We are a small aircraft maker. We sell to inspection contractors and survey firms who walk solar farms, roofs and masts with heavy cameras. They want a folding six-rotor inspection drone with a stabilised gimbal camera. One person should take it from a car, open it without tools, fly it, and swap the camera for another payload by hand. We expect to sell 100 a year.

It must carry the camera our customers already use: 107 mm wide, 86 deep and 76 high, 0.68 kg, 12 V, with one 1/4-20 socket in its top and one in its base. It must run on their packs: 22.2 V, 22 Ah, 194 × 76 × 62 mm, 1.89 kg, 150 A socket. Their accessories clamp to two 15 mm rods 50 mm apart. It must broadcast remote identification.

Our money is in aircraft, not tooling. Manufacturing cost should stay under €9,000 without camera and packs.

| Need | Target or limit |
|---|---|
| Payload, gimbal and camera included | 5 kg |
| Flight time with the camera | 0.6 h |
| Average draw with the camera | 1,600 W |
| Mass ready to fly with the camera | 13.5 kg at most |
| Open, over the rotor tips | 1,700 mm at most |
| Folded length | 1,200 mm at most |
| Ground clearance under the level camera | 80 mm at least |
| Camera tilt | 25° up to straight down |
| View, camera level or lower | clear of the aircraft at every heading |
| Hard landing at full load | 3 g |
| Handling | 100 N sideways at any rotor, 20 N at the top of any aerial |
| Weather | outdoor, IP52, −15 to 45 °C |

## Design

**How large the rotors can be**

Span and folded length pull against each other. If I use the full 1,700 mm, I get 530 mm propellers on a 1,170 mm circle. With the same hinges the folded aircraft is then 1,210 mm long, which is too much. So I drew 520 mm propellers on a 1,150 mm circle. They stand 575 mm apart, leave 55 mm between tips and span 1,670 mm.

The arms fold flat, fore and aft. Folding them downward would put 450 mm of arm where the camera hangs, and plug-off arms would put the supply contacts in the user's hands. The diagonal arms hinge 114 mm ahead of or behind the middle and reach 457 mm to the motor, so the folded length is 2 × (114 + 457 + 24) = 1,190 mm. The side arms fold back beside the rear ones, which must go first.

I rate the aircraft at 11.2 kg with camera, but my estimate from the pieces is 12.2 kg, so I calculate with that. Gimbal and camera are at least 1.3 kg of it, so full payload makes it at most 12.2 − 1.3 + 5 = 15.9 kg, or 156 N. At 4,775 rpm and an assumed thrust coefficient of 0.08, a rotor gives 0.08 × 1.225 × 79.6² × 0.52⁴ ≈ 45 N. Six give 270 N, 1.7 times the weight. That takes 1.13 N m, the motor's peak. The packs' full voltage would turn the rotors faster, so the autopilot limits the throttle there. Loaded hover takes about 0.65 N m against 0.8 rated, so the blades are driven directly.

Two packs hold 977 Wh. With 470 mm rotors the aircraft would weigh 12.1 kg and need 810 W of ideal air power to hover. If half the pack power reaches the air, that is a draw of 1,620 W, which is just over the limit and empties the packs in 0.60 h, with nothing left for landing. A third pack would add 1.89 kg and exceed the mass limit. The 520 mm rotors and their longer arms add 0.1 kg, but need only 741 W of air power, so the draw is 1,482 W.

After 0.6 h that leaves 977 − 0.6 × 1,482 = 88 Wh, or 9% of the charge. The autopilot counts the charge through the power board's current sensor. It turns back with 20% left, and lands where it is with 9% left.

**Arms that fold but don't wobble**

Each arm is an eight-sided aluminium tube, 22 mm across flats with a 1 mm wall, glued and screwed onto a milled root and motor pod. Carbon would be lighter, but a special section costs more than an aluminium profile, and the cost aim decides it. Full thrust stresses the tube most at the phase-lead slot: 16,100 N mm × 12.5 / 3,685 mm⁴ = 55 MPa.

The root lies between two 3 mm plates of 7075, on 1 mm acetal liners. Its broad faces take the lift moment, and a disc spring between each hinge cap and its screw takes up the play. A 6 mm sprung pin, 12.5 mm from the hinge axis, locks the arm open. A 100 N push at the motor puts 100 × 486 / 12.5 = 3,890 N on it. That is 138 MPa in shear and, acting 2.9 mm out, about 545 MPa in bending, so the pin is hardened. The same push gives about 132 MPa in the tube beside the brace holes, before counting the leg brackets that reinforce it there.

**Legs out of the picture**

Fixed legs long enough for the camera would cross its view at six headings, so the legs swing up under the arms. At 3 g on three feet, each foot takes 156 N. That is 156 × 0.129 = 20 N m at the leg's pivot, and no small servo holds it. A folding brace does: with the leg down, its knee lies 3.3 mm past straight against stop screws, and landing loads miss the gears. The servo only lifts 0.13 kg at about 150 mm, 0.19 N m. Its crank turns 170° for the leg's 69°, so the leg's weight asks less than 0.08 N m on average against 0.42 at stall; the knee's two springs come on top, and the peak must still be worked out.

The brace carries 3.03 × 156 = 473 N, or 236 N a side. The two 10 × 2.5 mm leg rails see about 170 MPa where they narrow, so they are 7075. The weakest places are the M3 threads of the knee's screws, one a side: 236 N × 1.45 mm / 1.34 mm³ ≈ 255 MPa. Soft A2 stainless yields at 210 MPa, so they are bought strain-hardened, as A2-70, which yields at 450 MPa.

**A quiet deck above, a quick coupling below**

Bolting packs and autopilot to the hub is simplest, but passes rotor shake to the sensors. I put them together on a deck, so that the packs' mass helps. On four wire rope isolators of 20 N/mm, 4.74 kg bounces at √(80,000 / 4.74) / 2π = 20.7 Hz, well below the 53 Hz at which the rotors turn in hover. Two telescopic oil dampers steady it and carry no weight. The 15 mm accessory rails run through the deck's bulkheads and carry the handles. The satellite receiver stands on a mast that folds aft.

Payloads hang from a plate on eight silicone dampers. Screws would need a tool, so a 54 mm threaded ring joins payload to aircraft. Vibration could unwind it, so a ball plunger clicks into its 40 flutes. I estimate 0.65 N m of hold, still to be tested.

The gimbal has three direct-drive axes, since gears would add backlash. If about 1 kg is balanced within 1 mm, it asks 0.01 N m of a motor rated at 0.18. Each axis runs on two 688 bearings with a wave spring. Pan has a slip ring. Roll and tilt have none, so a pin stops each 62° either side of its middle before the wires twist. For tilt that means 32° up and 92° down.

**Made a hundred at a time**

A €20,000 mould would add €200 to each aircraft in the first year, so no piece of our own is injection moulded. Plates, links and leg rails are laser cut, so I keep them flat, with their holes square to the face. Trays and handle brackets are cut and bent from 5052. Roots, pods and gimbal arms are milled, and pins and posts turned. The hub's walls are printed in PA12, and the canopy is vacuum formed in ASA, so it needs draft and one even wall. The three gimbal axes share one carrier and one shaft; roll and tilt also share a bell. Motors, blades, controllers, servos, bearings, isolators, autopilot and radio are bought.

**Wires through the folds**

At full throttle the packs give 240 A, so 120 A passes each 150 A plug, through 8 AWG leads. Each arm gets 38 A through 14 AWG. Its leads pass a seal in the wall round the circuit boards, make a slack loop beside the hinge, and enter the root through its side.

Posts, walls and boards go onto the lower plate first, then the hinge pins, the finished arms and the top plate. Deck, mast and canopy follow, then payload mount, gimbal, propellers and packs. To replace an arm, one unplugs it, draws its lock, cap, dowel and pin, and slides it out.

**Check against the brief**

- Payload 5 kg: met on calculated thrust, 270 / 156 = 1.7 times the weight at the motors' peak torque; to be flown.
- Flight time 0.6 h: not shown yet. On my estimate the packs last 977 / 1,482 = 0.66 h, and the autopilot keeps the last 0.06 h for landing. This thin reserve is the main weakness, and test flights must show whether it is enough. If not, the aircraft must get lighter.
- Draw 1,600 W: unproven. My estimate of 1,482 W is only 7% lower, and guesses that half the pack power reaches the air; to be measured in flight.
- Mass: 12.2 kg estimated, under a tenth below the 13.5 kg limit, so the first aircraft must be weighed before I call it met.
- Open span: met, 1,670 mm. Folded length: met, 1,190 mm.
- Clearance: met, 106 mm under the camera's motion sensor.
- Tilt: met, 32° up and 92° down at the stops.
- Clear view: to be tested with the wide lens. With the legs up, nothing hangs lower than about 16° above level. That is the farthest blade tip, 250 mm above the camera's tilt axis and 854 mm away. The lens's angle must be compared with this, less the aircraft's lean in flight. If it sees higher, the camera must hang lower, on longer legs.
- 3 g landing: to be drop-tested, because of the knee's screws.
- 100 N at a rotor: met, 545 MPa in the lock pin, whose hardened steel yields above 1,000, and 132 MPa in the tube, which yields at 170.
- 20 N at the top of any aerial: met fore and aft at the satellite receiver, with 20 × 197 / 11 = 358 N on the 4 mm latch pin. That bends it at about 103 MPa, and soft stainless yields at 210. A sideways push on the mast's 2 mm plates is still to be calculated. To be tested at the two radio antennas, which foam tape holds.
- IP52 and temperature: to be tested. The gimbal bearings have only their shields, so sealed ones must replace them if water or dust gets in. The packs' loss of charge at −15 °C needs the maker's data.
- Opening and payload change without tools: met, with sprung pins, thumb buttons and the threaded ring.
- Camera, packs and accessory rods: met, with 76.1 mm between the camera's jaws, 195 mm between each tray's stops, and 15 mm rails 50 mm apart. Remote identification: met, by a module in the nose.
- Cost under €9,000: not costed. Quotes for all pieces must be added up before release. Aluminium tubes, shared gimbal pieces and the absence of injection moulds serve it.

Two more compromises remain. Folded arms are held only by friction. This stays open: a strap or a fitted case must hold them, and neither is in the model yet. Three leg servos share one signal, so each needs its end points set on its own leg.

design.py (build123d, millimetres) builds the pieces and their assembly, and ends with product, the parts list, where each made piece names the folder of its shop programs. Its other words: bodies: what moves as one, the first standing still; joins: how the copies of a body hold; joints: a tree, each at 0 in the pose drawn; flexible: thin and springy; stops: copies that meet at the end of a range; loops: pins that close a linkage; springs: their two ends; cables: drawn only; order: each copy with the way it comes from, and how far; show: about six seconds of the product at work; yearly: how many are made in a year; spec: the ratings, loads, sizes and flows of such a product; drives: what moves each axis; tools: tool points with their payload; balances: it walks, flies, swims or balances; tolerances: datums, sizes and fits that matter, by piece. Part 1 of 5:

FILE: design.py
"""Folding hexacopter drone with six retracting legs and a three-axis camera gimbal."""

import cmath
import math
from collections import defaultdict

from build123d import *


# ---- Arms. An arm's frame has x outward from its fold axis and z up from the tube's middle.
ARM_Z = 370
MOTOR_CIRCLE = 1150
DIAGONAL_FOLD, SIDE_FOLD = (40, 114), (91, -40)
TUBE, TUBE_WALL, TUBE_CHAMFER = 22, 1, 4.5
TUBE_START, TUBE_SHORT = 22, 35  # from the fold axis, and short of the motor axis
SPIGOT, SPIGOT_CHAMFER, SPIGOT_LENGTH = 19.7, 3.9, 43  # epoxy fills the play, set in a jig that keeps the motor level
TUBE_SECTION = ((TUBE, TUBE_CHAMFER, 2), (TUBE - 2 * TUBE_WALL, SPIGOT_CHAMFER, 0.4))  # outside and inside: across flats, cut corner, radius
ROOT_TAIL, ROOT_EYE_X, ROOT_EYE, ROOT_WAY, ROOT_WAY_Z = 19, 14, 12, 10, -3.5
ROOT_SCREWS, POD_SCREW_X, CROSS_SCREW_Z = (25.5, 59), -72, 4
WIRE_SLOT = (16, 9)
LEAD_SLOT, PHASE_SLOT = (40, *WIRE_SLOT), (136, *WIRE_SLOT)  # middle, length, width
FOLD_PIN, FOLD_PIN_THREAD, FOLD_CAP, FOLD_CAP_T = 8, 9, 25, 2.5
FOLD_HEAD, FOLD_SOCKET, FOLD_LEAD = (11, 3), (4, 3), 0.4  # the pin's head, its hexagon socket, and the plates' lead-in
DISC_SPRING, DISC_FITTED = (12, 4.2, 0.6, 1), 0.75  # DIN 2093: outside, bore, thickness and free height; pressed so far it gives about 480 N
BOOT = (20, 17, 6)  # the collar through which the leads rise to the speed controller
STOP_DOWEL, STOP_DOWEL_L, STOP_DEPTH, STOP_R = 6, 16, 12.2, 9.5  # stop and lock bear 100 N at the motor
LOCK_PIN, LOCK_THREAD, LOCK_R, LOCK_LIFT = 6, 10, 12.5, 4.5
FOLD_OVER = 1.5  # degrees that an arm swings past its lock, so that the pin always finds its hole
POD_D, POD_TOP, POD_FLANGE, POD_WAY, POD_WAY_Z = 46, -1, 2, 12, 1.5
POD_FLOOR, POD_ROOM, POD_LEDGE, POD_LEDGE_Z = 3, 32, 35, -7
POD_GROOVE, BUNG_X, BUNG_D, DRAIN_D, POD_DRAIN_X = (5, 2), 6, 4, 2, -30  # way and seal of the light's lead, and drains
LENS_T, LENS_SCREW_R, LIGHT_D, LIGHT_T = 2.5, 20.2, 34.6, 1.0
LIGHT_SEAL, LIGHT_SEAL_GAP = (31, 1.5), 1.2  # an O-ring on the lens's rim presses the light board to its ledge
LIGHT_FLAT, LIGHT_CORNER = 14.3, 6  # a flat clocks the board in its pod
SADDLE_X, SADDLE_W, SADDLE_Z, SADDLE_T, SADDLE_RIB = (54, 126), 31, 17.5, 1.5, 7
SADDLE_SCREWS = ((62.5, 14), (110.5, 14))
ESC_X, ESC_W, ESC_H, ESC_CAP = (54, 127), 33, 15, 17
BULLET_AT, BULLET_D, BULLET_SLEEVE, BULLET_IN, BULLET_OUT = (10.5, 4), 4, 5.5, 9, 6  # supply plugs in the controller's inner end
ARM_PLUG_X, ARM_PLUG_D, ARM_PLUG_Z = 35.8, 6.5, (12, 27)  # the plug of servo, light and throttle stands in the collar

# ---- Rotors
MOTOR_D, MOTOR_H, MOTOR_PCD, PROP_PCD, PROP_PILOT = 48.2, 36, 25, 12, 4
ROTOR_D, BLADE_BOLT_R, BLADE_ROOT, BLADE_T, BLADE_FOLD, BLADE_DROOP = 520, 25, 15, 4, 120, 3
YOKE_FOOT, YOKE_T, YOKE_BLOCK, WASHER_T, TOP_PLATE_T = 2.5, 3.5, 19, 0.5, 2.5
BLADE_PIN, BLADE_PIN_L = 4, 10  # the shoulder of an ISO 7379 screw, which ends inside the yoke, so that its nut sets the friction
YOKE_H = YOKE_FOOT + YOKE_T + BLADE_T + 2 * WASHER_T
BLADE_LENGTH = ROTOR_D / 2 - BLADE_BOLT_R
# station, chord, leading edge, pitch angle, thickness: 20.5 x 6.3 inch
BLADE_ROWS = [(10, 13, 6.5, 0, 3.2), (17, 15, 7.2, 3, 3.6), (27, 25, 10, 14, 4), (41, 41, 13.5, 21, 4), (57, 48, 15, 19.5, 3.8), (85, 47, 15, 15, 3.3),
              (120, 41, 13.5, 11.5, 2.7), (160, 32, 10.5, 9, 2), (190, 25, 7, 7.3, 1.5), (BLADE_LENGTH, 18, 1.5, 5.7, 1)]

# ---- Legs. Points in the arm's upright plane are complex numbers: outward + up j.
PLATE = 2.5  # brackets, rails, links and cranks
LEG_ANGLE, LEG_SWING = 69.5, 69
LEG_PIVOT, BRACE_PIVOT, SPRING_ANCHOR = 48.5 - 24j, 107 - 6.5j, 104 + 3.5j
LEG_SERVO, LEG_BRACE = 20 + 1j, 59.5 - 4j  # on the leg, from its pivot
RAIL_LINE, RAIL_H, RUNGS, FOOT_RUNGS, RUNG_D, RUNG = 7.5, 10, (137, 227), (291, 316.5), 5.5, 15.8
RAIL_HOLE_PITCH, RAIL_HOLE_ROWS = 8.6, ((153.5, 8), (240, 6), (299.5, 2))  # first hole, count
FOOT_W, FOOT_T, FOOT_PAD = 20.8, 11, 1
UPPER_LINK, LOWER_LINK, LINK_W, LINK_EYE, ROD_AT, STOP_BEYOND = 43, 42.6, 7, 11, 27, 11
CRANK, PUSHROD, HORN_PCD = 23, 42.6, 10
CRANK_OVER, CRANK_STOP_R, CRANK_STOP_D, CRANK_STOP_L = 5, 11, 3, 10  # with the leg up the crank passes its dead centre, and a pin meets the servo's case
PIN_HOLE, PIN_D, BUSH_D, KEY_FLATS, SHAFT_THREAD, KNEE_HOLE, KNEE_D, SHOULDER = 6, 5.95, 7, 5, 9.5, 5, 4.95, 3
BUSH_PRESS, PIN_PRESS = 0.04, 0.02  # on the diameter
SERVO_L, SERVO_W, SERVO_NOSE, SERVO_SCREWS = 29, 13, 6.5, (-9.3, 25.3)
SERVO_LEAD, SERVO_NOTCH = complex(-SERVO_NOSE, -3.8), 2.4  # where its lead leaves the case, and the notch that lets it pass the rail
# faces across the arm, from its middle
RAIL_OUT = RUNG / 2 + PLATE
BRACKET_OUT = TUBE / 2 + PLATE
LINK_IN = BRACKET_OUT + 0.2
LINK_OUT = LINK_IN + PLATE
SPRING_PLANE, POST_OUT, POST_D, POST_GROOVE, POST_GROOVE_W = 21.85, 25, 6, 4.4, 1.5
HORN_TOP = POST_OUT - PLATE - RAIL_OUT
SPRING_D, SPRING_WIRE, SPRING_COILS = 6, 0.7, 22
KNOB_D, KNOB_L, KNOB_BORE, KNOB_FLOOR = 12, 18.5, 6, 5.5  # clears the hub's edge with the leg up and the side arm folded
KNOB_WAIST = [(5, 5), (4, 7.5), (4, KNOB_L - 7.5), (KNOB_D / 2, KNOB_L - 3)]  # radius, from the spigot's end

# ---- Hub
HUB_T, LINER_T = 3, 1
HUB_GAP = TUBE + 2 * LINER_T
HUB_LOW, HUB_HIGH = ARM_Z - HUB_GAP / 2, ARM_Z + HUB_GAP / 2  # the plates' inner faces
HUB_END = 131
HUB_EDGE = [(46, -HUB_END, 12), (58, -116, 20), (104, -68, 14), (104, -14, 8), (76, -7, 6), (58, 28, 20), (58, HUB_END, 15)]
NOSE_WINDOW, NOSE_DIAMOND = [(-12, -120), (12, -120), (0, -103)], [(6, -101), (18, -118), (24, -107), (24, -95), (17, -86)]
MIDDLE_WINDOWS = [[(-13, -82), (0, -99), (13, -82)], [(0, -74), (24, -38), (-24, -38)], [(-25, -32), (25, -32), (0, 5)], [(0, 14), (25, 52), (-25, 52)], [(-25, 58), (25, 58), (0, 98)]]
SIDE_WINDOWS = [[(4, -77), (31, -77), (31, -37)], [(65, -83), (73, -88), (84, -69), (76, -53), (50, -62.5)], [(45, -58), (69, -48.5), (68, -29), (58, -23), (45, -30)],
                [(4, 7), (26, -26), (26, 7)], [(39, -22), (58, -13), (51, 2), (39, 2)], [(4, 12), (37, 12), (37, 50), (30, 50)], [(14, 82), (26, 65), (43, 65), (43, 78)]]
FRONT_POSTS, REAR_POSTS, HUB_POST_D = ((68, -97), (90, -73)), ((66, -16), (51, 60)), 7
REAR_WALL_BEND, REAR_WALL_END, WALL_T = (51, 26), (51, 82), 2
END_BLOCK_W, END_BLOCK_T, END_SCREW_X, COVER_SCREW, COVER_T = 44, 9, 18, (14, 8), 1.5
END_BLOCK_Y = HUB_END - 1.5 - END_BLOCK_T / 2
POWER_Y, POWER_SIZE, POWER_HOLES, POWER_T = 34, (76, 72), (32, 26.5), 2.4
REGULATOR_Y, REGULATOR_SIZE, REGULATOR_HOLES, REGULATOR_T = -48, (85, 82), (34.5, 34), 1.6
# solder pads on the power board's right half, plus then minus
ARM_PADS, PACK_PADS, FEED_PADS = {"front": ((14, -31), (22.5, -31)), "side": ((32, -17), (32, -8.5)), "rear": ((32, 6), (32, 14.5))}, ((5.5, 29), (16.5, 29)), ((4, -31), (-4, -31))
PACK_LEAD_HOLE, ARM_LEAD_HOLE, PACK_LEAD, ARM_LEAD = 5.5, 2.4, 6.4, 3  # 8 and 14 AWG
# plugs on the regulator board's right half, and the current sensor's plug on each board
ARM_PLUGS, FEED_PLUG, PAYLOAD_PLUG, ID_PLUG = {"front": (37.5, -16), "side": (37.5, 0), "rear": (37.5, 16)}, (4, 37), (0, -35), (-18, -35)
AVIONICS_PLUGS = {"supply": (-18, 20), "pulses": (-2, 20), "radio": (15, 20)}
SENSE_PLUGS, LIGHT_PADS = ((-10, -23), (-23, 36)), (-7, 1.8)
# A wall closes the boards' bay. Its seals grip the leads: place on the right half and heading
BAY_X, BAY_Y, BAY_R, BAY_LUG_T = 44.5, (-92, 76), 4, 2
BAY_DRAIN = (0, 72)  # drips through windows of the bottom plate and the payload plate, well behind the coupling
ARM_SEALS, NOSE_SEAL = {"front": (BAY_X, -76, 0), "side": (BAY_X, -21, 0), "rear": (35, BAY_Y[1], 90)}, (0, BAY_Y[0], -90)
SEAL_D, SEAL_Z, SEAL_LEADS = 10, 373, [2 * cmath.rect(1, math.radians(a)) for a in (90, -30, 210)]
TIE_D, TIE_H, TIE_HOLE = 8, 7, 3.2
STANDOFF_D, STANDOFF_L, BOARD_CORNER = 4.2, 8, 3
BATTERY_PORT_Y, BATTERY_PORT, BATTERY_LEADS = 65, (36, 12), (4.5, 13)  # under the canopy, and wide enough for a pack's plug
LOOM_PORT, LOOM_PORT_D, LOOM_LEADS, PAYLOAD_PORT, PORT_D = (0, -22), 14, ((-2, 5), (3, 3)), (0, -114), 10

# ---- Deck, on its isolators
ISOLATOR_X, BULKHEAD_Y, ISOLATOR_H, ISOLATOR_SCREW = 52, 85, 18, 12
BULKHEAD_Z = HUB_HIGH + HUB_T + ISOLATOR_H
BULKHEAD_T, BULKHEAD_H, EAR_H, EAR_X, CLAMP_X, SLIT, TRAY_SCREW_X = 6, 24.5, 46, (9, 35), 13, 1, 80
BULKHEAD_HOLES, CLAMP_BORE = ((59, 4.5), (70, 6)), 15.1
RAIL_X, RAIL_Z, RAIL_D, RAIL_BORE, RAIL_END = 25, 439, 15, 13, 182
HANDLE_Y, HANDLE_W, HANDLE_T, HANDLE_H, HANDLE_FLAT, HANDLE_BEND_R, PLUG_FLANGE = 224, 94, 3, 17, 35.5, 3, 1
PACK_X, PACK, PAD_T = 84, (76, 194, 62), 3
PACK_PANEL, PACK_PANEL_SUNK, PACK_LAMP, PACK_LAMP_X, PACK_SEAM_Z = (60, 50), 2.5, 8, 4.5, 31
TRAY_T, TRAY_L, TRAY_LIP, TRAY_BEND_R = 1.5, 192, 9, 1.5
TRAY_STOP, TRAY_STOP_GAP, TRAY_RELIEF = (24, 9.5), 0.5, 2  # a tab turned up at each end holds the pack
TRAY_Z = BULKHEAD_Z + BULKHEAD_H
PACK_Z = TRAY_Z + TRAY_T + PAD_T
STRAP_W, STRAP_T = 20, 2.5
PLUG, PLUG_AT, PLUG_IN, PLUG_OUT = (11, 21, 3), (8 - PACK[0] / 2, PACK[2] - 14), 8, 16  # its section, and its place on the tail of a pack
SWAY_FOOT, SWAY_LEAN = (94, -21), 6
# The sway links are telescopic oil dampers without springs, at mid-stroke, so the isolators alone carry the deck
SWAY_STROKE, SWAY_BARREL, SWAY_ROD, SWAY_ROD_IN, SWAY_END_R = 8, 5.5, 2, 9, 3.6
DECK_W, DECK_L, DECK_T, LOOM_TIE = 58, 180, 1.5, (-21, 79)
CANOPY_Z, CANOPY_WALL, TROUGH, TROUGH_Y, TROUGH_DEPTH, NOTCH_BARB, LOOM_SLOT = 429, 1.2, (48, 108), 10, 6, 0.7, (13, 29)
COLLAR_D, COLLAR_BORE, COLLAR_L, COLLAR_Y = 19, 14.4, 5, (-101.3, 97.4)  # rubber collars grip the rails just inside the canopy's ends
# height above the rim, nose, tail, half widths at nose, shoulders and waist, and places of the front and the rear shoulder
CANOPY_ROWS = [(-5, -107, 104.5, 41.5, 45, 39.5, -60, 62), (11, -105.5, 103, 40.3, 44, 37.7, -59.5, 61.5), (22, -103, 101.5, 39.3, 43.3, 36.2, -59, 61), (31, -96, 99, 37.8, 42.6, 34.6, -58.5, 60.5),
               (39, -84, 95, 36, 41.5, 33, -56.5, 60), (44, -76, 91.5, 34.3, 37.8, 31.9, -52, 59), (48, -70, 88.3, 32.6, 34.2, 31, -46.5, 57.5), (53, -62, 84, 30.9, 31.4, 29.9, -39, 55), (60, -49, 74, 29, 29.2, 28.5, -27, 49)]

# ---- Mast. Its frame has the origin on the fold axis.
MAST_Y, MAST_Z, MAST_FOLD = 174, 457, 90
MAST_GAP, MAST_T, MAST_W, MAST_KNEE, MAST_LEAN, MAST_TOP = 10, 2, 14, 50, 6, 176
MAST_FOOT_W, MAST_FOOT_H, MAST_SCREW_X, QUADRANT_R = 32, 18, 12, 12
LATCH_R, LATCH_D, LATCH_LIFT, BUTTON_D, BUTTON_L, BUTTON_BORE = 11, 4, 3.5, 9, 9.5, 7
SEAT_Z, SEAT_H, MAST_SPACERS, ANTENNA_X, ANTENNA_L, TAPE_T = 35, 14, (12, 59, 106), 19, 104, 0.5
LATCH_SPRING_D, LATCH_WIRE, LATCH_SPRING_L = 6.5, 0.6, SEAT_Z - LATCH_R - LATCH_D / 2
MAST_BLOCK_L = 22
MAST_STRAP_Z, MAST_STRAP_W, MAST_STRAP_T, MAST_LOOM = 46, 10, 1, 6
RECEIVER_D, RECEIVER_BACK, RECEIVER_SCREW_X, HEAD_D, HEAD_T, HEAD_LUG = 66, 7, 10.5, 29, 3, 14

# ---- Payload mount and gimbal
DAMPERS, DAMPER_H, DAMPER_STUD = ((30, -88), (48, -70), (48, 70), (30, 88)), 15, 17
PAYLOAD_T = 3
PAYLOAD_Z = HUB_LOW - HUB_T - DAMPER_H - PAYLOAD_T
SOCKET_D, SOCKET_H, SOCKET_FLANGE, SOCKET_PCD, SOCKET_BORE, PILOT_D = 48, 20, 52, 40, 32, 42
# The pilot is longer than the ring's thread reaches, so that the ring catches only once the key is in its slot
PILOT_L, KEY_R, KEY_D, KEY_L, KEY_SUNK = 7.5, 19.3, 2.5, 16, 1
SOCKET_WEB, WEB_BORE, CONTACT_SCREWS, CONTACT_PINS = (0.5, 6), 18, ((12, 0), (-10.5, 6)), 2  # uneven screws clock the contact block
RING_D, RING_H, RING_LIP, RING_THREAD, RING_PITCH, RING_THREAD_L, RING_RELIEF = 59, 13.5, 3, 54, 1, 5.5, 54.4
RING_SEAL, RING_SEAL_W, RING_GROOVE = (45, 1.5), 2, 45.7  # a greased O-ring under the lock ring's lip centres it and keeps the rain out
FLUTES, FLUTE_D, FLUTE_R = 40, 3, RING_D / 2 + 0.8
# Behind the lock ring a ball plunger (GN 615.3, M6, heavy spring) clicks into its flutes, so that it can't shake loose
DETENT_D, DETENT_L, DETENT_BALL, DETENT_STROKE = 6, 15, 3.5, 1
DETENT_GAP, DETENT_DROP = 0.25, 17  # from its nose to the ring, and from the payload plate down to its axis
DETENT_BLOCK, DETENT_Y, DETENT_SCREW = (16, 15, 23), 38, (3.5, -3)  # the block that carries it under the payload plate
DETENT_TONGUE, DETENT_TONGUE_H, DETENT_TONGUE_Y, DETENT_PLAY, DETENT_LEAD = (10, 4), 2.5, 4.5, 0.3, 0.5  # locates the block in a slot of the plate
COUPLING_Z = PAYLOAD_Z - SOCKET_H
GIMBAL_HEAD_W, GIMBAL_HEAD_H, GIMBAL_NECK, GIMBAL_PLUG, LOOM_PLUG, GIMBAL_PLUG_L = 60, 18.5, 2, (25.5, -8), (-10, -24), 22
PLUG_STUD, PLUG_ELBOW = 3.5, 9
PORT_BOX_Z, PORT_BOX_T, PORT_SCREW_Z, NOSE_MODULE, NOSE_BOX, NOSE_FLANGE = 368, 12, 351, (17, 17, 6), (22, 8), 2
HEAD_THREAD_L, HEAD_RELIEF, HEAD_FLOOR, NECK_GAP, SLIP_RING_D, PLUG_WAY, PLUG_WAY_Z = 6, (52.4, 2), 3, 0.3, 8, 2.5, -10.5
HEAD_ROOM, HEAD_LEDGE_Z, CONTROLLER_T, CONTROLLER_SCREW_X = 34.5, -12.5, 1.6, 19.05
TILT_Y, TILT_Z, ROLL_FACE, TILT_FACE, CAMERA_Y = -22, 161, 73, -45, 4.5  # the last three from where roll and tilt axes cross
TRIM_D, TRIM_L, TRIM_HOLES = 22, 24, (41, 49, 57)  # a weight on the roll arm, in one of three holes
DRIVE_D, DRIVE_L, DRIVE_FLANGE, DRIVE_SCREW, LEAD_HOLE_R = 42, 38, 20, (6, 13), 14
YOKE_ARM_W, YOKE_ARM_T, GROOVE_W, GROOVE_DEPTH, GROOVE_CUTTER = 20, 8, 4, 4, 16
LID_L, LID_T, LID_SCREW_Z, LID_AT = 30, 1.5, 7, 21  # a cover holds the cables in each arm's groove, this far from the far end of the slope
BEARING_688, BEARING_Z, SHAFT_HEAD, SHAFT_SEAT, SHAFT_BORE, STATOR_BORE, BELL_BORE, BELL_FLOOR = (8, 16, 5), (15, 26), 13, 10.5, 4.5, 20, 38.5, 4.5
BEARING_PRESS, DRIVER_Z, DRIVER_T, BEARING_SHOULDER = 0.005, YOKE_ARM_T + 0.8, 1.4, 14.4  # the seats are K6, either side of one shoulder
WAVE_SPRING, WAVE_FITTED = (10.4, 8.2, 0.2, 2.8), 1.2  # outside, bore, strip and free height; it preloads the bearings with about 30 N
WAVE_TURNS, WAVES, WAVE_SUNK = 5, 3.5, 0.3  # its turns, the waves in each, and how far it is drawn into the bearing
SHAFT_JOURNAL, SHAFT_PRESS = BEARING_688[0] - 0.01, 0.04  # ground g5, so that the inner rings slide on, and tight in the reamed bell
SET_SCREW_L, SET_SCREW_Z, SET_THREAD_L = 16, DRIVE_L - BELL_FLOOR / 2, 6  # in the roll and tilt bells a set screw secures the shaft
SHAFT_END, CLIP_GROOVE, CLIP_T, LEAD_WAY = 10.5, (7.6, 0.9), 0.8, (4, 3.5)  # the groove is that of DIN 471
# A pin in the roll bell and one in the tilt bell run in a notch in the carrier's tube, whose ends keep the bus in the shaft from being twisted off
END_PIN_D, END_PIN_L, END_PIN_R, END_PIN_OUT, END_NOTCH_W, END_NOTCH_DEPTH = 2.5, 6, 8.5, 2, 6, 2
ROLL_MIDDLE, TILT_MIDDLE, END_SWING = 0, 30, 62  # degrees: the middle of each travel, and from there to either stop
CLIP_Z = BEARING_Z[0] - WAVE_FITTED - CLIP_T
PAN_FACE = COUPLING_Z - GIMBAL_HEAD_H - DRIVE_L
CAMERA, CAMERA_X, CRADLE_W, CRADLE_T, CRADLE_JAW, CRADLE_END = (107, 86, 76), 14.5, 30, 5.5, 8, 31
CAMERA_SCREWS, SENSOR_X = {1: 19, -1: -6}, 16  # in the upper and the lower jaw; the lower lies beside the inertial sensor
ZOOM_AT, THERMAL_AT, WIDE_AT, RANGE_AT = (-26, -14), (21, -15), (14, 21), (42, 21)  # on the camera's face

M2_FREE, M25_FREE, M3_FREE, M4_FREE, M3_SUNK = 2.2, 2.7, 3.2, 4.3, 6.8
CAMERA_SCREW_FREE, CAMERA_SCREW_HEAD = 6.6, 15  # 1/4-20 countersunk
PITCH = {2: 0.4, 2.5: 0.45, 3: 0.5, 4: 0.7, 5: 0.8, 6: 1}
ON_Z = (Align.CENTER, Align.CENTER, Align.MIN)
X, Y, Z = Vector(1, 0, 0), Vector(0, 1, 0), Vector(0, 0, 1)


# ---- Geometry that follows from the sizes
def turn(degrees):
    return cmath.rect(1, math.radians(degrees))


def angle(v):
    return math.degrees(cmath.phase(v))


def xy(p):
    return p.real, p.imag


def both(points):
    """The points and their mirror images across the middle."""
    return [(s * x, y) for x, y in points for s in (1, -1)]


def corners(x, y):
    return both([(x, -y), (x, y)])


def square(pcd):
    """Four holes on a pitch circle."""
    return [xy(pcd / 2 * turn(45 + 90 * k)) for k in range(4)]


def meet(a, ra, b, rb, side):
    """Where a link of length ra from a meets one of length rb from b, to the left (1) or right (-1) of a-b."""
    d = abs(b - a)
    along = (ra**2 - rb**2 + d**2) / (2 * d)
    return a + (b - a) / d * complex(along, side * math.sqrt(ra**2 - along**2))


def linkage(leg_angle, knee_side):
    """Servo shaft, crank pin, rod pin, knee and brace foot of a leg that hangs leg_angle below its arm."""
    servo, foot = (LEG_PIVOT + p * turn(-leg_angle) for p in (LEG_SERVO, LEG_BRACE))
    knee = meet(BRACE_PIVOT, UPPER_LINK, foot, LOWER_LINK, knee_side)
    rod = BRACE_PIVOT + (knee - BRACE_PIVOT) * ROD_AT / UPPER_LINK
    return servo, meet(servo, CRANK, rod, PUSHROD, 1), rod, knee, foot


# With the leg down the knee lies just inboard of straight, against its stop screws.
SERVO_AT, CRANK_PIN, ROD_PIN, KNEE, BRACE_FOOT = linkage(LEG_ANGLE, -1)
SERVO_UP, _, ROD_PIN_UP = linkage(LEG_ANGLE - LEG_SWING, 1)[:3]
CRANK_SWING = round(angle((CRANK_PIN - SERVO_AT) / (ROD_PIN_UP - SERVO_UP) * turn(LEG_SWING)) + CRANK_OVER)
CRANK_UP = angle((CRANK_PIN - SERVO_AT) * turn(LEG_ANGLE - CRANK_SWING))  # from the leg's length
CRANK_STOP = CRANK_STOP_R * turn(math.degrees(math.asin((SERVO_W + CRANK_STOP_D) / 2 / CRANK_STOP_R)) - CRANK_UP)
KNEE_STOP = UPPER_LINK + complex(STOP_BEYOND, LINK_W / 2 + 1.5) * turn(angle((BRACE_FOOT - KNEE) / (KNEE - BRACE_PIVOT)))
SPRING_LENGTH = round(abs(ROD_PIN - SPRING_ANCHOR) + POST_GROOVE + 2 * SPRING_WIRE, 1)  # over the hooks


class Arm:
    """One of the six arms: where it folds, which way it points, and how its propeller lies."""

    def __init__(self, name, fold, bearing, folded, hand, sense, hub, blades):
        reach = MOTOR_CIRCLE / 2 * turn(bearing) - complex(*fold)
        self.name, self.fold, self.heading, self.length = name, fold, angle(reach), abs(reach)
        self.swing = angle(turn(folded) / reach)
        self.hand, self.sense, self.hub, self.blades = hand, sense, hub, blades
        self.frame = Pos(*fold, ARM_Z) * Rot(0, 0, self.heading)
        self.kind = name.split()[0] if " " in name else "side"
        self.eye = hand if self.kind == "side" else -hand  # where its leads enter: inside the long fold of a side arm

    def point(self, x, y, z):
        return (self.frame * Pos(x, y, z)).position

    def way(self, x, y, z):
        return self.point(x, y, z) - self.point(0, 0, 0)

    def across(self, p, w, heading=0, face=None):
        """A place at p in the upright plane and w across it, with its z pointing away from the arm's middle."""
        return self.frame * Pos(p.real, w, p.imag) * Rot(0, -heading, 0) * Rot(-90 * (face or math.copysign(1, w)), 0, 0)

    def plate(self, p, w, heading=0):
        """The place of a flat piece whose middle plane is w across."""
        return self.across(p, w + PLATE / 2, heading, -1)


# name, fold axis, bearing of the motor, heading when folded, side of the crank, sense of the rotor, headings of hub and blades
ARMS = [Arm("right", SIDE_FOLD, 0, 90, 1, 1, 91, (187, 183)),
        Arm("rear right", DIAGONAL_FOLD, 60, 90, 1, -1, 143, (242, 234)),
        Arm("rear left", (-DIAGONAL_FOLD[0], DIAGONAL_FOLD[1]), 120, 90, -1, 1, 49, (299, 304)),
        Arm("left", (-SIDE_FOLD[0], SIDE_FOLD[1]), 180, 90, -1, -1, 62, (349, 355)),
        Arm("front left", (-DIAGONAL_FOLD[0], -DIAGONAL_FOLD[1]), 240, 270, 1, 1, 129, (53, 56)),
        Arm("front right", (DIAGONAL_FOLD[0], -DIAGONAL_FOLD[1]), 300, 270, -1, -1, 43, (126, 120))]
SIDE_REACH, DIAGONAL_REACH = round(ARMS[0].length), round(ARMS[1].length)
BOARD_POSTS = [(x, y + middle) for middle, holes in ((POWER_Y, POWER_HOLES), (REGULATOR_Y, REGULATOR_HOLES)) for x, y in corners(*holes)]
HUB_SCREWS = both(FRONT_POSTS + REAR_POSTS) + corners(END_SCREW_X, END_BLOCK_Y)
ISOLATOR_SCREWS = corners(ISOLATOR_X, BULKHEAD_Y - ISOLATOR_SCREW) + corners(ISOLATOR_X, BULKHEAD_Y + ISOLATOR_SCREW)
TRAY_SCREWS = [(x - PACK_X, s * BULKHEAD_Y) for x in (ISOLATOR_X, TRAY_SCREW_X) for s in (1, -1)]
TRAY_SCREWS += [(SWAY_FOOT[0] + SWAY_LEAN - PACK_X, s * SWAY_FOOT[1]) for s in (1, -1)]
MAST_SLOPE = turn(90 - MAST_LEAN)
MAST_TOP_Y = (MAST_TOP - HEAD_LUG - MAST_KNEE) * math.tan(math.radians(MAST_LEAN))
SEAT_SCREWS = [complex(0, SEAT_Z + SEAT_H / 2 + s * 3.5) for s in (-1, 1)]
SPACER_SCREWS = [MAST_KNEE * 1j + d * MAST_SLOPE for d in MAST_SPACERS]
HEAD_SCREW_DEPTHS = (3.5, 10.5)
FLUTE_EDGE = meet(0, RING_D / 2, FLUTE_R, FLUTE_D / 2, 1)
DETENT_SEAT = meet(FLUTE_EDGE, DETENT_BALL / 2, FLUTE_EDGE.conjugate(), DETENT_BALL / 2, 1).real  # the ball's centre, as it bears on both edges of a flute
# The faces of the two gimbal arms that carry the cable groove: (y, z) and (x, y) from where roll and tilt axes cross
PAN_ARM_FACE = [(-TILT_Y - 21, PAN_FACE - YOKE_ARM_T - TILT_Z), (62, PAN_FACE - YOKE_ARM_T - TILT_Z), (ROLL_FACE + DRIVE_L - YOKE_ARM_T, 40), (ROLL_FACE + DRIVE_L - YOKE_ARM_T, -18)]
ROLL_ARM_FACE = [(TRIM_HOLES[-1] + 7, ROLL_FACE - YOKE_ARM_T), (-46, ROLL_FACE - YOKE_ARM_T), (TILT_FACE - DRIVE_L + YOKE_ARM_T, 30), (TILT_FACE - DRIVE_L + YOKE_ARM_T, -18)]


# ---- Sketch and feature helpers
def outline(points, radius=0):
    """A face inside straight edges through (x, y) or (x, y, corner radius)."""
    spots, edges, ends = [complex(*p[:2]) for p in points], [], []
    for k, p in enumerate(spots):
        r = points[k][2] if len(points[k]) > 2 else radius
        a, b = ((q - p) / abs(q - p) for q in (spots[k - 1], spots[(k + 1) % len(spots)]))
        half = abs(cmath.phase(b / a)) / 2
        back = r / math.tan(half)
        ends.append((p + a * back, p + b * back))
        if back > 1e-6:
            crown = p + (a + b) / abs(a + b) * (r / math.sin(half) - r)
            edges.append(Edge.make_three_point_arc(xy(ends[-1][0]), xy(crown), xy(ends[-1][1])))
    edges += [Edge.make_line(xy(p[1]), xy(q[0])) for p, q in zip(ends, ends[1:] + ends[:1]) if abs(p[1] - q[0]) > 1e-6]
    face = Face(Wire(edges))
    return face if face.normal_at().Z > 0 else -face


def mirrored(points):
    """A right half's corners, continued round the left half."""
    return points + [(-p[0], *p[1:]) for p in points[::-1]]


def octagon_points(across, cut):
    h = across / 2
    return mirrored([(h - cut, -h), (h, cut - h), (h, h - cut), (h - cut, h)])


def beside(points, distance):
    """An open line of points, moved sideways to its left."""
    spots = [complex(*p) for p in points]
    normals = [1j * (q - p) / abs(q - p) for p, q in zip(spots, spots[1:])]
    pairs = zip(normals[:1] + normals, normals + normals[-1:])
    return [xy(p + distance * (a + b) / (1 + (a * b.conjugate()).real)) for p, (a, b) in zip(spots, pairs)]


def bent_strip(points, thickness, radius):
    """The section of a sheet whose inner face runs through the points, turning left."""
    inner, outer = ([(*p, r if 0 < k < len(points) - 1 else 0) for k, p in enumerate(line)] for line, r in ((points, radius), (beside(points, -thickness), radius + thickness)))
    return outline(inner + outer[::-1])


def bar(a, b, width, mode=Mode.ADD):
    """A round-ended bar from a to b in the sketch being built."""
    a, b = complex(*a), complex(*b)
    with Locations(xy((a + b) / 2)):
        SlotCenterToCenter(abs(b - a), width, rotation=angle(b - a), mode=mode)


def discs(points, d, mode=Mode.SUBTRACT):
    """Round holes, or bosses, in the sketch being built."""
    with Locations(*points):
        Circle(d / 2, mode=mode)


def flatted(d, play=0):
    """A disc with the light board's flat, grown by play."""
    face = Face(Wire.make_circle(d / 2)) - Pos(LIGHT_FLAT + play + d / 2, 0) * Face.make_rect(d, d)
    return face.fillet_2d(LIGHT_CORNER + play, [v for v in face.vertices() if v.X > 0])


def turned(profile, mode=Mode.ADD):
    """Revolves (radius, z) corners about z in the part being built."""
    revolve(Plane.XZ * outline(profile), Axis.Z, mode=mode)


def sleeve(outside, bore, z0, z1, lead=0.3):
    """The profile of a plain round piece with both outer edges chamfered."""
    return [(bore / 2, z0), (outside / 2 - lead, z0), (outside / 2, z0 + lead), (outside / 2, z1 - lead), (outside / 2 - lead, z1), (bore / 2, z1)]


def hole(d, at, way, depth, lead=0):
    """A hole from at along way in the part being built, with a chamfer at its mouth."""
    with Locations(Plane(at, z_dir=way)):
        Cylinder(d / 2, depth, align=ON_Z, mode=Mode.SUBTRACT)
        if lead:
            Cone(d / 2 + lead, d / 2, lead, align=ON_Z, mode=Mode.SUBTRACT)


def blind_thread(d, at, way, depth):
    """A tapped hole whose core runs three pitches deeper."""
    hole(d, at, way, depth)
    hole(d - PITCH[d], at, way, depth + 3 * PITCH[d])


def hex_socket(across, top, depth):
    extrude(Plane.XY.offset(top) * outline([xy(across / math.sqrt(3) * turn(60 * k)) for k in range(6)]), -depth, mode=Mode.SUBTRACT)


def spigot(x, way):
    """The eight-sided plug that fills a tube's end, with a lead-in."""
    face = Plane((x, 0, 0), x_dir=Y, z_dir=way) * outline(octagon_points(SPIGOT, SPIGOT_CHAMFER))
    plug = Solid.extrude(face, way * SPIGOT_LENGTH)
    add(plug.chamfer(0.5, None, plug.faces().sort_by(Axis((0, 0, 0), way))[-1].edges()))


# ---- Arm pieces
def make_arm_root():
    h = TUBE / 2
    with BuildPart() as root:
        extrude(outline([(TUBE_START, -h), (TUBE_START, h), (-ROOT_TAIL, h, h), (-ROOT_TAIL, -h, h)]), h, both=True)
        spigot(TUBE_START, X)
        hole(FOLD_PIN, (0, 0, h), -Z, TUBE, lead=0.4)
        hole(STOP_DOWEL, (-STOP_R, 0, h), -Z, STOP_DEPTH, lead=0.3)
        hole(LOCK_PIN, (-LOCK_R, 0, -h), Z, 5, lead=0.4)
        hole(ROOT_EYE, (ROOT_EYE_X, h, 0), -Y, TUBE)
        hole(ROOT_WAY, (TUBE_START + SPIGOT_LENGTH, 0, ROOT_WAY_Z), -X, TUBE_START + SPIGOT_LENGTH - ROOT_EYE_X)
        with BuildSketch(), Locations((LEAD_SLOT[0], 0)):
            SlotOverall(*LEAD_SLOT[1:])
        extrude(amount=h, both=True, mode=Mode.SUBTRACT)
        for x in ROOT_SCREWS:
            hole(3, (x, h, CROSS_SCREW_Z), -Y, TUBE)
    return root.part


def arm_tube(reach):
    h = TUBE / 2
    with BuildPart() as tube:
        with BuildSketch(Plane.YZ.offset(TUBE_START)):
            for (across, cut, r), mode in zip(TUBE_SECTION, (Mode.ADD, Mode.SUBTRACT)):
                add(outline(octagon_points(across, cut), r), mode=mode)
        extrude(amount=reach - TUBE_SHORT - TUBE_START)
        for (x, length, width), depth in ((LEAD_SLOT, TUBE), (PHASE_SLOT, h)):
            with BuildSketch(Plane.XY.offset(h)), Locations((x, 0)):
                SlotOverall(length, width)
            extrude(amount=-depth, mode=Mode.SUBTRACT)
        for x in (*ROOT_SCREWS, reach + POD_SCREW_X):
            hole(M3_FREE, (x, h, CROSS_SCREW_Z), -Y, TUBE)
        for p, d in ((SPRING_ANCHOR, M3_FREE), (BRACE_PIVOT, PIN_HOLE + 0.4)):
            hole(d, (p.real, h, p.imag), -Y, TUBE)
    return tube.part


def make_side_arm_tube():
    return arm_tube(SIDE_REACH)


def make_diagonal_arm_tube():
    return arm_tube(DIAGONAL_REACH)


def make_motor_pod():
    low, neck_end = -TUBE / 2, POD_FLANGE - TUBE_SHORT
    with BuildPart() as pod:
        with BuildSketch(Plane.XY.offset(low)) as plan:
            Circle(POD_D / 2)
            Rectangle(-neck_end, TUBE, align=(Align.MAX, Align.CENTER))
            fillet(plan.vertices().filter_by_position(Axis.X, -POD_D / 2, -POD_D / 4), 16)
        extrude(amount=POD_TOP - low)
        extrude(Plane.YZ.offset(neck_end) * outline(mirrored([(TUBE / 2, low), *octagon_points(TUBE, TUBE_CHAMFER)[2:4]])), -POD_FLANGE)
        spigot(-TUBE_SHORT, -X)
        hole(POD_LEDGE, (0, 0, low), Z, POD_LEDGE_Z - LIGHT_T - low)
        for d, top in ((POD_LEDGE, POD_LEDGE_Z), (POD_ROOM, POD_TOP - POD_FLOOR)):
            extrude(Plane.XY.offset(low) * flatted(d, (POD_LEDGE - LIGHT_D) / 2), top - low, dir=Z, mode=Mode.SUBTRACT)
        hole(POD_WAY, (-TUBE_SHORT - SPIGOT_LENGTH, 0, POD_WAY_Z), X, SPIGOT_LENGTH + 7)
        with BuildSketch(Plane.XY.offset(POD_TOP)):
            bar((neck_end + 5, 0), (BUNG_X, 0), POD_GROOVE[0])  # the light's lead runs here under the motor
        extrude(amount=-POD_GROOVE[1], mode=Mode.SUBTRACT)
        hole(BUNG_D, (BUNG_X, 0, POD_TOP), -Z, POD_FLOOR)
        hole(DRAIN_D, (POD_DRAIN_X, 0, low), Z, -low)
        for x, y in square(MOTOR_PCD):
            hole(M3_FREE, (x, y, POD_TOP), -Z, POD_FLOOR)
        for s in (1, -1):
            blind_thread(2.5, (0, s * LENS_SCREW_R, low), Z, 5)
        hole(3, (POD_SCREW_X, TUBE / 2, CROSS_SCREW_Z), -Y, TUBE)
    return pod.part


def make_light_lens():
    r, rim, seat = POD_D / 2, POD_LEDGE / 2 - 0.1, TUBE / 2 + POD_LEDGE_Z - LIGHT_T - LIGHT_SEAL_GAP
    with BuildPart() as lens:
        turned([(0, -LENS_T), (r - 0.3, -LENS_T), (r, 0.3 - LENS_T), (r, 0), (rim, 0), (rim, seat - 0.3), (rim - 0.3, seat), (rim - 2, seat), (rim - 2, 0), (0, 0)])
        hole(DRAIN_D, (0, 0, 0), -Z, LENS_T)
        for s in (1, -1):
            hole(M25_FREE, (0, s * LENS_SCREW_R, 0), -Z, LENS_T)
    return lens.part


def make_light_board():
    with BuildPart() as board:
        extrude(flatted(LIGHT_D), LIGHT_T, dir=Z)
        hole(DRAIN_D, (0, 0, 0), Z, LIGHT_T)
    return board.part


def make_leg_bracket():
    (px, pz), (ax, az), nose = xy(LEG_PIVOT), xy(BRACE_PIVOT), ROOT_SCREWS[0] - 3.5
    edge = [(nose, 8, 3), (nose, 0.3, 3), (31, -1, 10), (40, -10, 14), (px - 7, pz - 7, 6.5), (px + 7, pz - 7, 6.5), (px + 7, -13, 5), (83, -13, 5), (89.5, -9, 6), (96, -13, 5),
            (ax + 6, az - 7.5, 6), (119.5, SADDLE_Z, 1), (50, SADDLE_Z, 3), (41, 8, 5)]
    windows = [[(35.5, 3.5), (54, 3.5), (44, -8)], [(58.5, 0.5), (71, -9), (55, -9.5), (48, -14), (44.5, -11.5)],
               [(64.5, 3.5), (98, 3.5), (100.5, -3), (98, -8), (89.5, -4), (82, -8.5), (76, -8.5)], [(108.5, 9), (115.5, 9), (112.5, -2.5)]]
    with BuildPart() as bracket:
        with BuildSketch():
            add(outline(edge))
            for window in windows:
                add(outline(window, 1.4), mode=Mode.SUBTRACT)
            for x0, x1, z in ((49.5, 54, 8), (65, 99.5, 7.5), (69, 82, 13.3), (91, 104, 13.3)):
                bar((x0, z), (x1, z), 2.8, Mode.SUBTRACT)
            discs([*((x, CROSS_SCREW_Z) for x in ROOT_SCREWS), *SADDLE_SCREWS, (px, pz)], M3_FREE)
            discs([xy(SPRING_ANCHOR)], 3)
            discs([(ax, az)], PIN_HOLE)
        extrude(amount=PLATE)
    return bracket.part


def make_controller_saddle():
    (x0, x1), low = SADDLE_X, TUBE / 2
    with BuildPart() as saddle:
        with BuildSketch(Plane.XY.offset(SADDLE_Z)), Locations(((x0 + x1) / 2, 0)):
            RectangleRounded(x1 - x0, SADDLE_W, 3)
        extrude(amount=SADDLE_T)
        with Locations(*((x, 0, low) for x, _ in SADDLE_SCREWS)):
            Box(SADDLE_RIB, TUBE, SADDLE_Z - low, align=ON_Z)
        with BuildSketch(Plane.XY.offset(SADDLE_Z)), Locations(((SADDLE_SCREWS[0][0] + SADDLE_SCREWS[1][0]) / 2, 0)):
            RectangleRounded(32, 16, 5)
        extrude(amount=SADDLE_T, mode=Mode.SUBTRACT)
        for x, z in SADDLE_SCREWS:
            hole(3, (x, low, z), -Y, TUBE)
    return saddle.part


def hub_plate_shape():
    end, r = BLADE_BOLT_R + 6, YOKE_BLOCK / 2
    half = [(15, -r, 8), (19, -6, 8), (end, -6, 6), (end, 6, 6), (19, 6, 8), (15, r, 8)]
    return outline(mirrored([(x, y, min(corner, 5.9)) for x, y, corner in half]))

def make_blade_yoke():
    # The block's round ends stop the folding blades.
    block = BLADE_BOLT_R - (BLADE_ROOT + YOKE_BLOCK - 1) / 2 / math.sin(math.radians(BLADE_FOLD))
    with BuildPart() as yoke:
        Cylinder(YOKE_BLOCK / 2 - 0.5, YOKE_FOOT, align=ON_Z)
        extrude(Plane.XY.offset(YOKE_FOOT) * hub_plate_shape(), YOKE_T)
        with BuildSketch(Plane.XY.offset(YOKE_FOOT + YOKE_T)):
            SlotCenterToCenter(2 * block, YOKE_BLOCK - 1)
        extrude(amount=YOKE_H - YOKE_FOOT - YOKE_T)
        hole(PROP_PILOT, (0, 0, 0), Z, YOKE_H, lead=0.3)
        for x, y in square(PROP_PCD):
            hole(M3_FREE, (x, y, 0), Z, YOKE_H)
        for x, y in both([(BLADE_BOLT_R, 0)]):
            hole(BLADE_PIN, (x, y, 0), Z, YOKE_H)
    return yoke.part


def make_blade_top_plate():
    end, r = BLADE_BOLT_R + 5, YOKE_BLOCK / 2
    quarter = [(6, r, 5), (12.5, r + 2.5, 3), (17, 5, 3), (end, 5, 4.9)]  # waisted between four ears
    with BuildPart() as plate:
        extrude(outline(mirrored([(x, -y, corner) for x, y, corner in quarter] + quarter[::-1])), TOP_PLATE_T)
        for x, y in square(PROP_PCD):
            hole(M3_FREE, (x, y, TOP_PLATE_T), -Z, TOP_PLATE_T, lead=(M3_SUNK - M3_FREE) / 2)
        for x, y in both([(BLADE_BOLT_R, 0)]):
            hole(BLADE_PIN, (x, y, TOP_PLATE_T), -Z, TOP_PLATE_T)
    return plate.part


# ---- Leg pieces
def make_leg_rail():
    low, high, end = RAIL_LINE - RAIL_H / 2, RAIL_LINE + RAIL_H / 2, FOOT_RUNGS[1] + RAIL_H / 2
    edge = [(-7, -7, 6.5), (20, -10.5, 60), (64, -11, 8), (72, -4.5, 30), (98, low, 60), (end, low, 4.9), (end, high, 4.9), (6, high, 8), (-7, 4, 6)]
    with BuildPart() as rail:
        with BuildSketch():
            add(outline(edge))
            with Locations(xy(LEG_SERVO + SERVO_L / 2 - SERVO_NOSE)):
                RectangleRounded(SERVO_L + 0.4, SERVO_W + 0.4, 1.2, mode=Mode.SUBTRACT)
            bar(xy(LEG_SERVO + SERVO_LEAD - 1.2), xy(LEG_SERVO + SERVO_LEAD + 2), SERVO_NOTCH, Mode.SUBTRACT)
            add(outline([(68, 8.5), (68, -2.5), (92, 6), (92, 8.5)], 1.2), mode=Mode.SUBTRACT)
            for first, count in RAIL_HOLE_ROWS:
                for k in range(count):
                    x, s = first + k * RAIL_HOLE_PITCH, (-1) ** k
                    add(outline([(x - 4, RAIL_LINE - 2.7 * s), (x + 4, RAIL_LINE - 2.7 * s), (x, RAIL_LINE + 3.8 * s)], 1.1), mode=Mode.SUBTRACT)
            discs([(0, 0)], BUSH_D)
            discs([xy(LEG_BRACE)], PIN_HOLE)
            discs([xy(LEG_SERVO + x) for x in SERVO_SCREWS], 2)
            discs([(x, RAIL_LINE) for x in RUNGS + FOOT_RUNGS], M3_FREE)
        extrude(amount=PLATE)
    return rail.part


def spacer(d, length):
    """A round spacer, tapped M3 right through."""
    with BuildPart() as piece:
        turned(sleeve(d, 3, 0, length))
    return piece.part


def make_leg_rung():
    return spacer(RUNG_D, RUNG)


def make_leg_pin():
    return spacer(PIN_D, TUBE)


def make_foot():
    low, high, top = RAIL_LINE - RAIL_H / 2, RAIL_LINE + RAIL_H / 2, FOOT_T / 2 - 0.5
    first, last = FOOT_RUNGS
    pad = [(last - 0.5, high, 6), (last - 3.5, high + FOOT_PAD, 6), (first - 1, high + FOOT_PAD, 6), (first - 4, high, 6)]  # a raised land between the rails

    def sole(y):
        return (ARM_Z + LEG_PIVOT.imag + y * turn(LEG_ANGLE).real) / turn(LEG_ANGLE).imag, y, 1.5

    with BuildPart() as foot:
        extrude(outline([(first - 8, high, 1), (first - 8, low, 1), (last + 16, top - FOOT_T, 20), sole(top - FOOT_T), sole(top), (last + 8, top, 5.2), (last + 4, high, 3), *pad]), FOOT_W / 2, both=True)
        for s in (1, -1):  # the rails lie in these rebates
            extrude(Plane.XY.offset(s * RUNG / 2) * outline([(first - 9, low - 0.3), (last + 5.3, low - 0.3, 5.2), (last + 5.3, high + 2), (first - 9, high + 2)]), s * PLATE, mode=Mode.SUBTRACT)
            with BuildSketch(Plane.XY.offset(s * FOOT_W / 2)):
                bar((last + 19, top - FOOT_T / 2), (last + 45, top - FOOT_T / 2), 6)
            extrude(amount=-s, mode=Mode.SUBTRACT)
        for x in FOOT_RUNGS:
            hole(RUNG_D + 0.3, (x, RAIL_LINE, RUNG / 2), -Z, RUNG)
    return foot.part


def make_upper_link():
    with BuildPart() as link:
        with BuildSketch() as shape:
            bar((0, 0), (UPPER_LINK, 0), LINK_W + 1)
            bar((UPPER_LINK, 0), xy(KNEE_STOP), LINK_W)
            discs([(0, 0), (UPPER_LINK, 0)], LINK_EYE, Mode.ADD)
            add(Face(Wire.make_circle(PIN_HOLE / 2 + 0.05)) & Face.make_rect(PIN_HOLE + 1, KEY_FLATS + 0.1), mode=Mode.SUBTRACT)
            discs([(ROD_AT - 13, 0), (ROD_AT - 6.5, 0)], 2.6)
            discs([(ROD_AT, 0)], M3_FREE)
            discs([(UPPER_LINK, 0)], PIN_HOLE)
            discs([xy(KNEE_STOP)], 3)
        extrude(amount=PLATE)
    return link.part


def make_lower_link():
    with BuildPart() as link:
        with BuildSketch():
            bar((0, 0), (LOWER_LINK, 0), LINK_W)
            discs([(0, 0), (LOWER_LINK, 0)], LINK_EYE - 1, Mode.ADD)
            discs([(0, 0)], 3)
            discs([(LOWER_LINK / 2 + x, 0) for x in (-6.5, 0, 6.5)], 2.6)
            discs([(LOWER_LINK, 0)], M3_FREE)
        extrude(amount=PLATE)
    return link.part


def make_brace_shaft():
    end = LINK_OUT - 0.1
    with BuildPart() as shaft:  # keys the two upper links together
        turned(sleeve(PIN_D, 0, -end, end))
        for s in (1, -1):
            blind_thread(3, (0, 0, s * end), -s * Z, SHAFT_THREAD)
            with Locations(*((0, t * (KEY_FLATS / 2 + 1), s * (LINK_IN + 2)) for t in (1, -1))):
                Box(PIN_D, 2, 4, mode=Mode.SUBTRACT)
    return shaft.part


def make_servo_crank():
    with BuildPart() as crank:
        with BuildSketch():
            add(outline([(-8, -6.5, 6.4), (8, -6.5, 10), (CRANK + 4.5, -4, 3.9), (CRANK + 4.5, 4, 3.9), (8, 6.5, 10), (-8, 6.5, 6.4)]))
            bar((0, 0), xy(CRANK_STOP), 7)
            discs([xy(CRANK_STOP)], CRANK_STOP_D - PIN_PRESS)
            discs([(0, 0)], 3.5)
            discs(both([(HORN_PCD / 2, 0)]), M2_FREE)
            discs([(CRANK, 0)], 3)
        extrude(amount=PLATE)
    return crank.part


def post(foot, bore):
    """A post that stands on the face at foot, with a groove for a spring's hook."""
    r, (low, high) = POST_D / 2, (SPRING_PLANE - foot + s * POST_GROOVE_W / 2 for s in (-1, 1))
    profile = sleeve(POST_D, bore, 0, POST_OUT - foot)
    with BuildPart() as piece:
        turned(profile[:3] + [(r, low), (POST_GROOVE / 2, low), (POST_GROOVE / 2, high), (r, high)] + profile[3:])
    return piece.part


def make_spring_post():
    return post(BRACKET_OUT, M3_FREE)


def make_link_post():
    return post(LINK_OUT, 3)


def coil(outside, wire, length):
    with BuildPart() as spring:
        Cylinder(outside / 2, length, align=ON_Z)
        Cylinder(outside / 2 - wire, length, align=ON_Z, mode=Mode.SUBTRACT)
    return spring.part


def make_leg_spring():
    """Its coils, between two hooks that lie in the posts' grooves."""
    r = POST_GROOVE / 2 + SPRING_WIRE
    neck = r + POST_D / 2 + 0.3
    with BuildPart() as spring:
        with Locations((0, 0, neck)):
            add(coil(SPRING_D, SPRING_WIRE, SPRING_LENGTH - 2 * neck))
        for middle, end in ((r, neck + SPRING_WIRE), (SPRING_LENGTH - r, SPRING_LENGTH - neck - SPRING_WIRE)):
            with BuildSketch(Plane.XZ):
                discs([(0, middle)], 2 * r, Mode.ADD)
                bar((r - SPRING_WIRE / 2, middle), (r - SPRING_WIRE / 2, end), SPRING_WIRE - 0.1)
                discs([(0, middle)], POST_GROOVE)
            extrude(amount=SPRING_WIRE / 2, both=True)
    return spring.part


def make_knee_knob():
    r = KNOB_D / 2
    with BuildPart() as knob:
        turned([(M3_FREE / 2, 0), (KNEE_D / 2 - 0.3, 0), (KNEE_D / 2, 0.3), (KNEE_D / 2, SHOULDER), (KNOB_WAIST[0][0], SHOULDER), *KNOB_WAIST,
                (r, KNOB_L - 0.5), (r - 0.5, KNOB_L), (KNOB_BORE / 2, KNOB_L), (KNOB_BORE / 2, KNOB_FLOOR), (M3_FREE / 2, KNOB_FLOOR)])
    return knob.part


# ---- Hub pieces
def hub_outline():
    return outline(mirrored(HUB_EDGE))


def hub_truss():
    """Outline, windows and the holes that both hub plates have."""
    ends = [[(x, s * y) for x, y in window] for window in (NOSE_WINDOW, NOSE_DIAMOND) for s in (1, -1)]
    with BuildSketch() as truss:
        add(hub_outline())
        for window in MIDDLE_WINDOWS + ends[:2] + [[(s * x, y) for x, y in window] for window in SIDE_WINDOWS + ends[2:] for s in (1, -1)]:
            add(outline(window, 2), mode=Mode.SUBTRACT)
        discs([arm.fold for arm in ARMS], FOLD_PIN)
        discs(HUB_SCREWS, M3_FREE)
    return truss.sketch


def stop_slots(width):
    """The arcs in which the arms' dowels run from open to folded."""
    for arm in ARMS:
        way, short = math.copysign(1, arm.swing), math.degrees(0.1 / STOP_R)
        spots = [xy(complex(*arm.fold) - STOP_R * turn(arm.heading + a)) for a in (way * (short - FOLD_OVER), arm.swing / 2, arm.swing - way * short)]
        SlotArc(Edge.make_three_point_arc(*spots), width, mode=Mode.SUBTRACT)


def lock_holes():
    return [xy(complex(*arm.fold) - LOCK_R * turn(arm.heading)) for arm in ARMS]


def make_hub_top_plate():
    with BuildPart() as plate:
        with BuildSketch():
            add(hub_truss())
            stop_slots(STOP_DOWEL + 0.2)
            discs(ISOLATOR_SCREWS + both([SWAY_FOOT]), 3)
        extrude(amount=HUB_T)
        for arm in ARMS:
            hole(FOLD_PIN, (*arm.fold, 0), Z, HUB_T, lead=FOLD_LEAD)
    return plate.part


def make_hub_bottom_plate():
    with BuildPart() as plate:
        with BuildSketch():
            add(hub_truss())
            discs(lock_holes(), LOCK_THREAD)
            discs(BOARD_POSTS, STANDOFF_D)
            discs(both(DAMPERS), 3)
        extrude(amount=HUB_T)
        for arm in ARMS:
            hole(FOLD_PIN, (*arm.fold, 0), Z, HUB_T, lead=FOLD_LEAD)
    return plate.part


def liner_shape():
    """The liners close the truss windows and are the thrust faces of the arm roots."""
    with BuildSketch() as shape:
        add(hub_outline())
        discs([arm.fold for arm in ARMS], FOLD_PIN + 0.4)
        discs(both(FRONT_POSTS + REAR_POSTS), HUB_POST_D + 0.6)
        with Locations((0, HUB_END), (0, -HUB_END)):
            RectangleRounded(END_BLOCK_W + 0.8, 2 * (HUB_END - END_BLOCK_Y) + END_BLOCK_T + 0.8, 1, mode=Mode.SUBTRACT)
    return shape.sketch


def make_top_liner():
    with BuildPart() as liner:
        with BuildSketch():
            add(liner_shape())
            stop_slots(STOP_DOWEL + 1)
            discs([LOOM_PORT], LOOM_PORT_D)
            with Locations((0, BATTERY_PORT_Y)):
                SlotOverall(*BATTERY_PORT, mode=Mode.SUBTRACT)
            discs(ISOLATOR_SCREWS + both([SWAY_FOOT]), M4_FREE)  # room for the screws' tips
        extrude(amount=LINER_T)
    return liner.part


def make_bottom_liner():
    with BuildPart() as liner:
        with BuildSketch():
            add(liner_shape())
            discs(lock_holes(), LOCK_PIN + 1)
            discs(BOARD_POSTS, STANDOFF_D + 0.8)
            discs([PAYLOAD_PORT], PORT_D)
            discs(both(DAMPERS), M4_FREE)
            discs([BAY_DRAIN], DRAIN_D)
        extrude(amount=LINER_T)
    return liner.part


def make_hub_post():
    return spacer(HUB_POST_D, HUB_GAP)


def hub_wall(line, posts):
    with BuildPart() as wall:
        with BuildSketch():
            for a, b in zip(line, line[1:]):
                bar(a, b, WALL_T)
            discs(posts, HUB_POST_D + 3.4, Mode.ADD)
            discs(posts, HUB_POST_D + 0.4)
        extrude(amount=TUBE / 2, both=True)
    return wall.part


def make_front_wall():
    return hub_wall(FRONT_POSTS, FRONT_POSTS)


def make_rear_wall():
    return hub_wall((REAR_POSTS[0], REAR_WALL_BEND, REAR_WALL_END), REAR_POSTS)


def seal_places():
    """The seals of the bay wall, on its outer face and pointing outward."""
    spots = {(kind, s): (s * x, y, 90 + s * (heading - 90)) for kind, (x, y, heading) in ARM_SEALS.items() for s in (1, -1)} | {"nose": NOSE_SEAL}
    return {key: Pos(x, y, SEAL_Z) * Rot(0, 0, heading) * Pos(WALL_T / 2, 0, 0) * Plane.YZ.location for key, (x, y, heading) in spots.items()}


def make_bay_wall():
    (front, rear), low = BAY_Y, ARM_Z - TUBE / 2
    ends = [p for p in BOARD_POSTS if p[1] in (min(y for _, y in BOARD_POSTS), max(y for _, y in BOARD_POSTS))]
    with BuildPart() as wall:
        with BuildSketch(Plane.XY.offset(low)), Locations((0, (front + rear) / 2)):
            RectangleRounded(2 * BAY_X + WALL_T, rear - front + WALL_T, BAY_R + WALL_T / 2)
            RectangleRounded(2 * BAY_X - WALL_T, rear - front - WALL_T, BAY_R - WALL_T / 2, mode=Mode.SUBTRACT)
        extrude(amount=TUBE)
        with BuildSketch(Plane.XY.offset(low)):  # lugs that locate it on four standoffs
            for x, y in ends:
                with Locations((math.copysign(BAY_X, x) / 2 + x / 2, y)):
                    Rectangle(BAY_X - abs(x), 9)
            discs(ends, 9, Mode.ADD)
            discs(ends, STANDOFF_D + 0.6)
        extrude(amount=BAY_LUG_T)
        for place in seal_places().values():
            hole(SEAL_D, place.position, -Plane(place).z_dir, WALL_T)
    return wall.part


def make_nose_bracket():
    """Shuts the identification module in, and carries the payload port. Drawn on the end cover, with y up and z forward."""
    (w, depth), top, foot, edge = NOSE_BOX, PORT_BOX_Z - ARM_Z, PORT_SCREW_Z - ARM_Z, (TUBE + 1) / 2
    with BuildPart() as bracket:
        with BuildSketch():
            RectangleRounded(2 * COVER_SCREW[0] + 8, 2 * edge, 2)
            discs(corners(*COVER_SCREW), M2_FREE + 0.3)
        extrude(amount=NOSE_FLANGE)
        extrude(outline(mirrored([(w / 2, -edge, 1.5), (w / 2, edge, 1.5)])), depth)
        extrude(Plane.XY.offset(depth) * outline(mirrored([(w / 2, top + 0.2), (w / 2, edge, 1.5)])), 4)  # this ledge keeps the port from turning
        extrude(Plane.XY.offset(depth - 4) * outline(mirrored([(7, foot - 5, 3), (w / 2 - 1.5, -edge)])), 4)
        Box(NOSE_MODULE[0] + 0.6, NOSE_MODULE[1] + 0.6, NOSE_MODULE[2] + 0.2, align=ON_Z, mode=Mode.SUBTRACT)
        hole(M3_FREE + 0.2, (0, foot, depth), -Z, 4)
    return bracket.part


def make_end_block():
    with BuildPart() as block:
        with BuildSketch():
            Rectangle(END_BLOCK_W, HUB_GAP)
            RectangleRounded(21, 16, 3.5, mode=Mode.SUBTRACT)
            discs(corners(*COVER_SCREW), 2)
        extrude(amount=END_BLOCK_T / 2, both=True)
        for s in (1, -1):
            hole(3, (s * END_SCREW_X, HUB_GAP / 2, 0), -Y, HUB_GAP)
    return block.part


def make_end_cover():
    with BuildPart() as cover:
        with BuildSketch():
            RectangleRounded(2 * COVER_SCREW[0] + 8, TUBE + 1, 2)
            discs(corners(*COVER_SCREW), M2_FREE + 0.2)
            discs([(0, 0)], 4)  # lead hole and vent
        extrude(amount=COVER_T)
    return cover.part
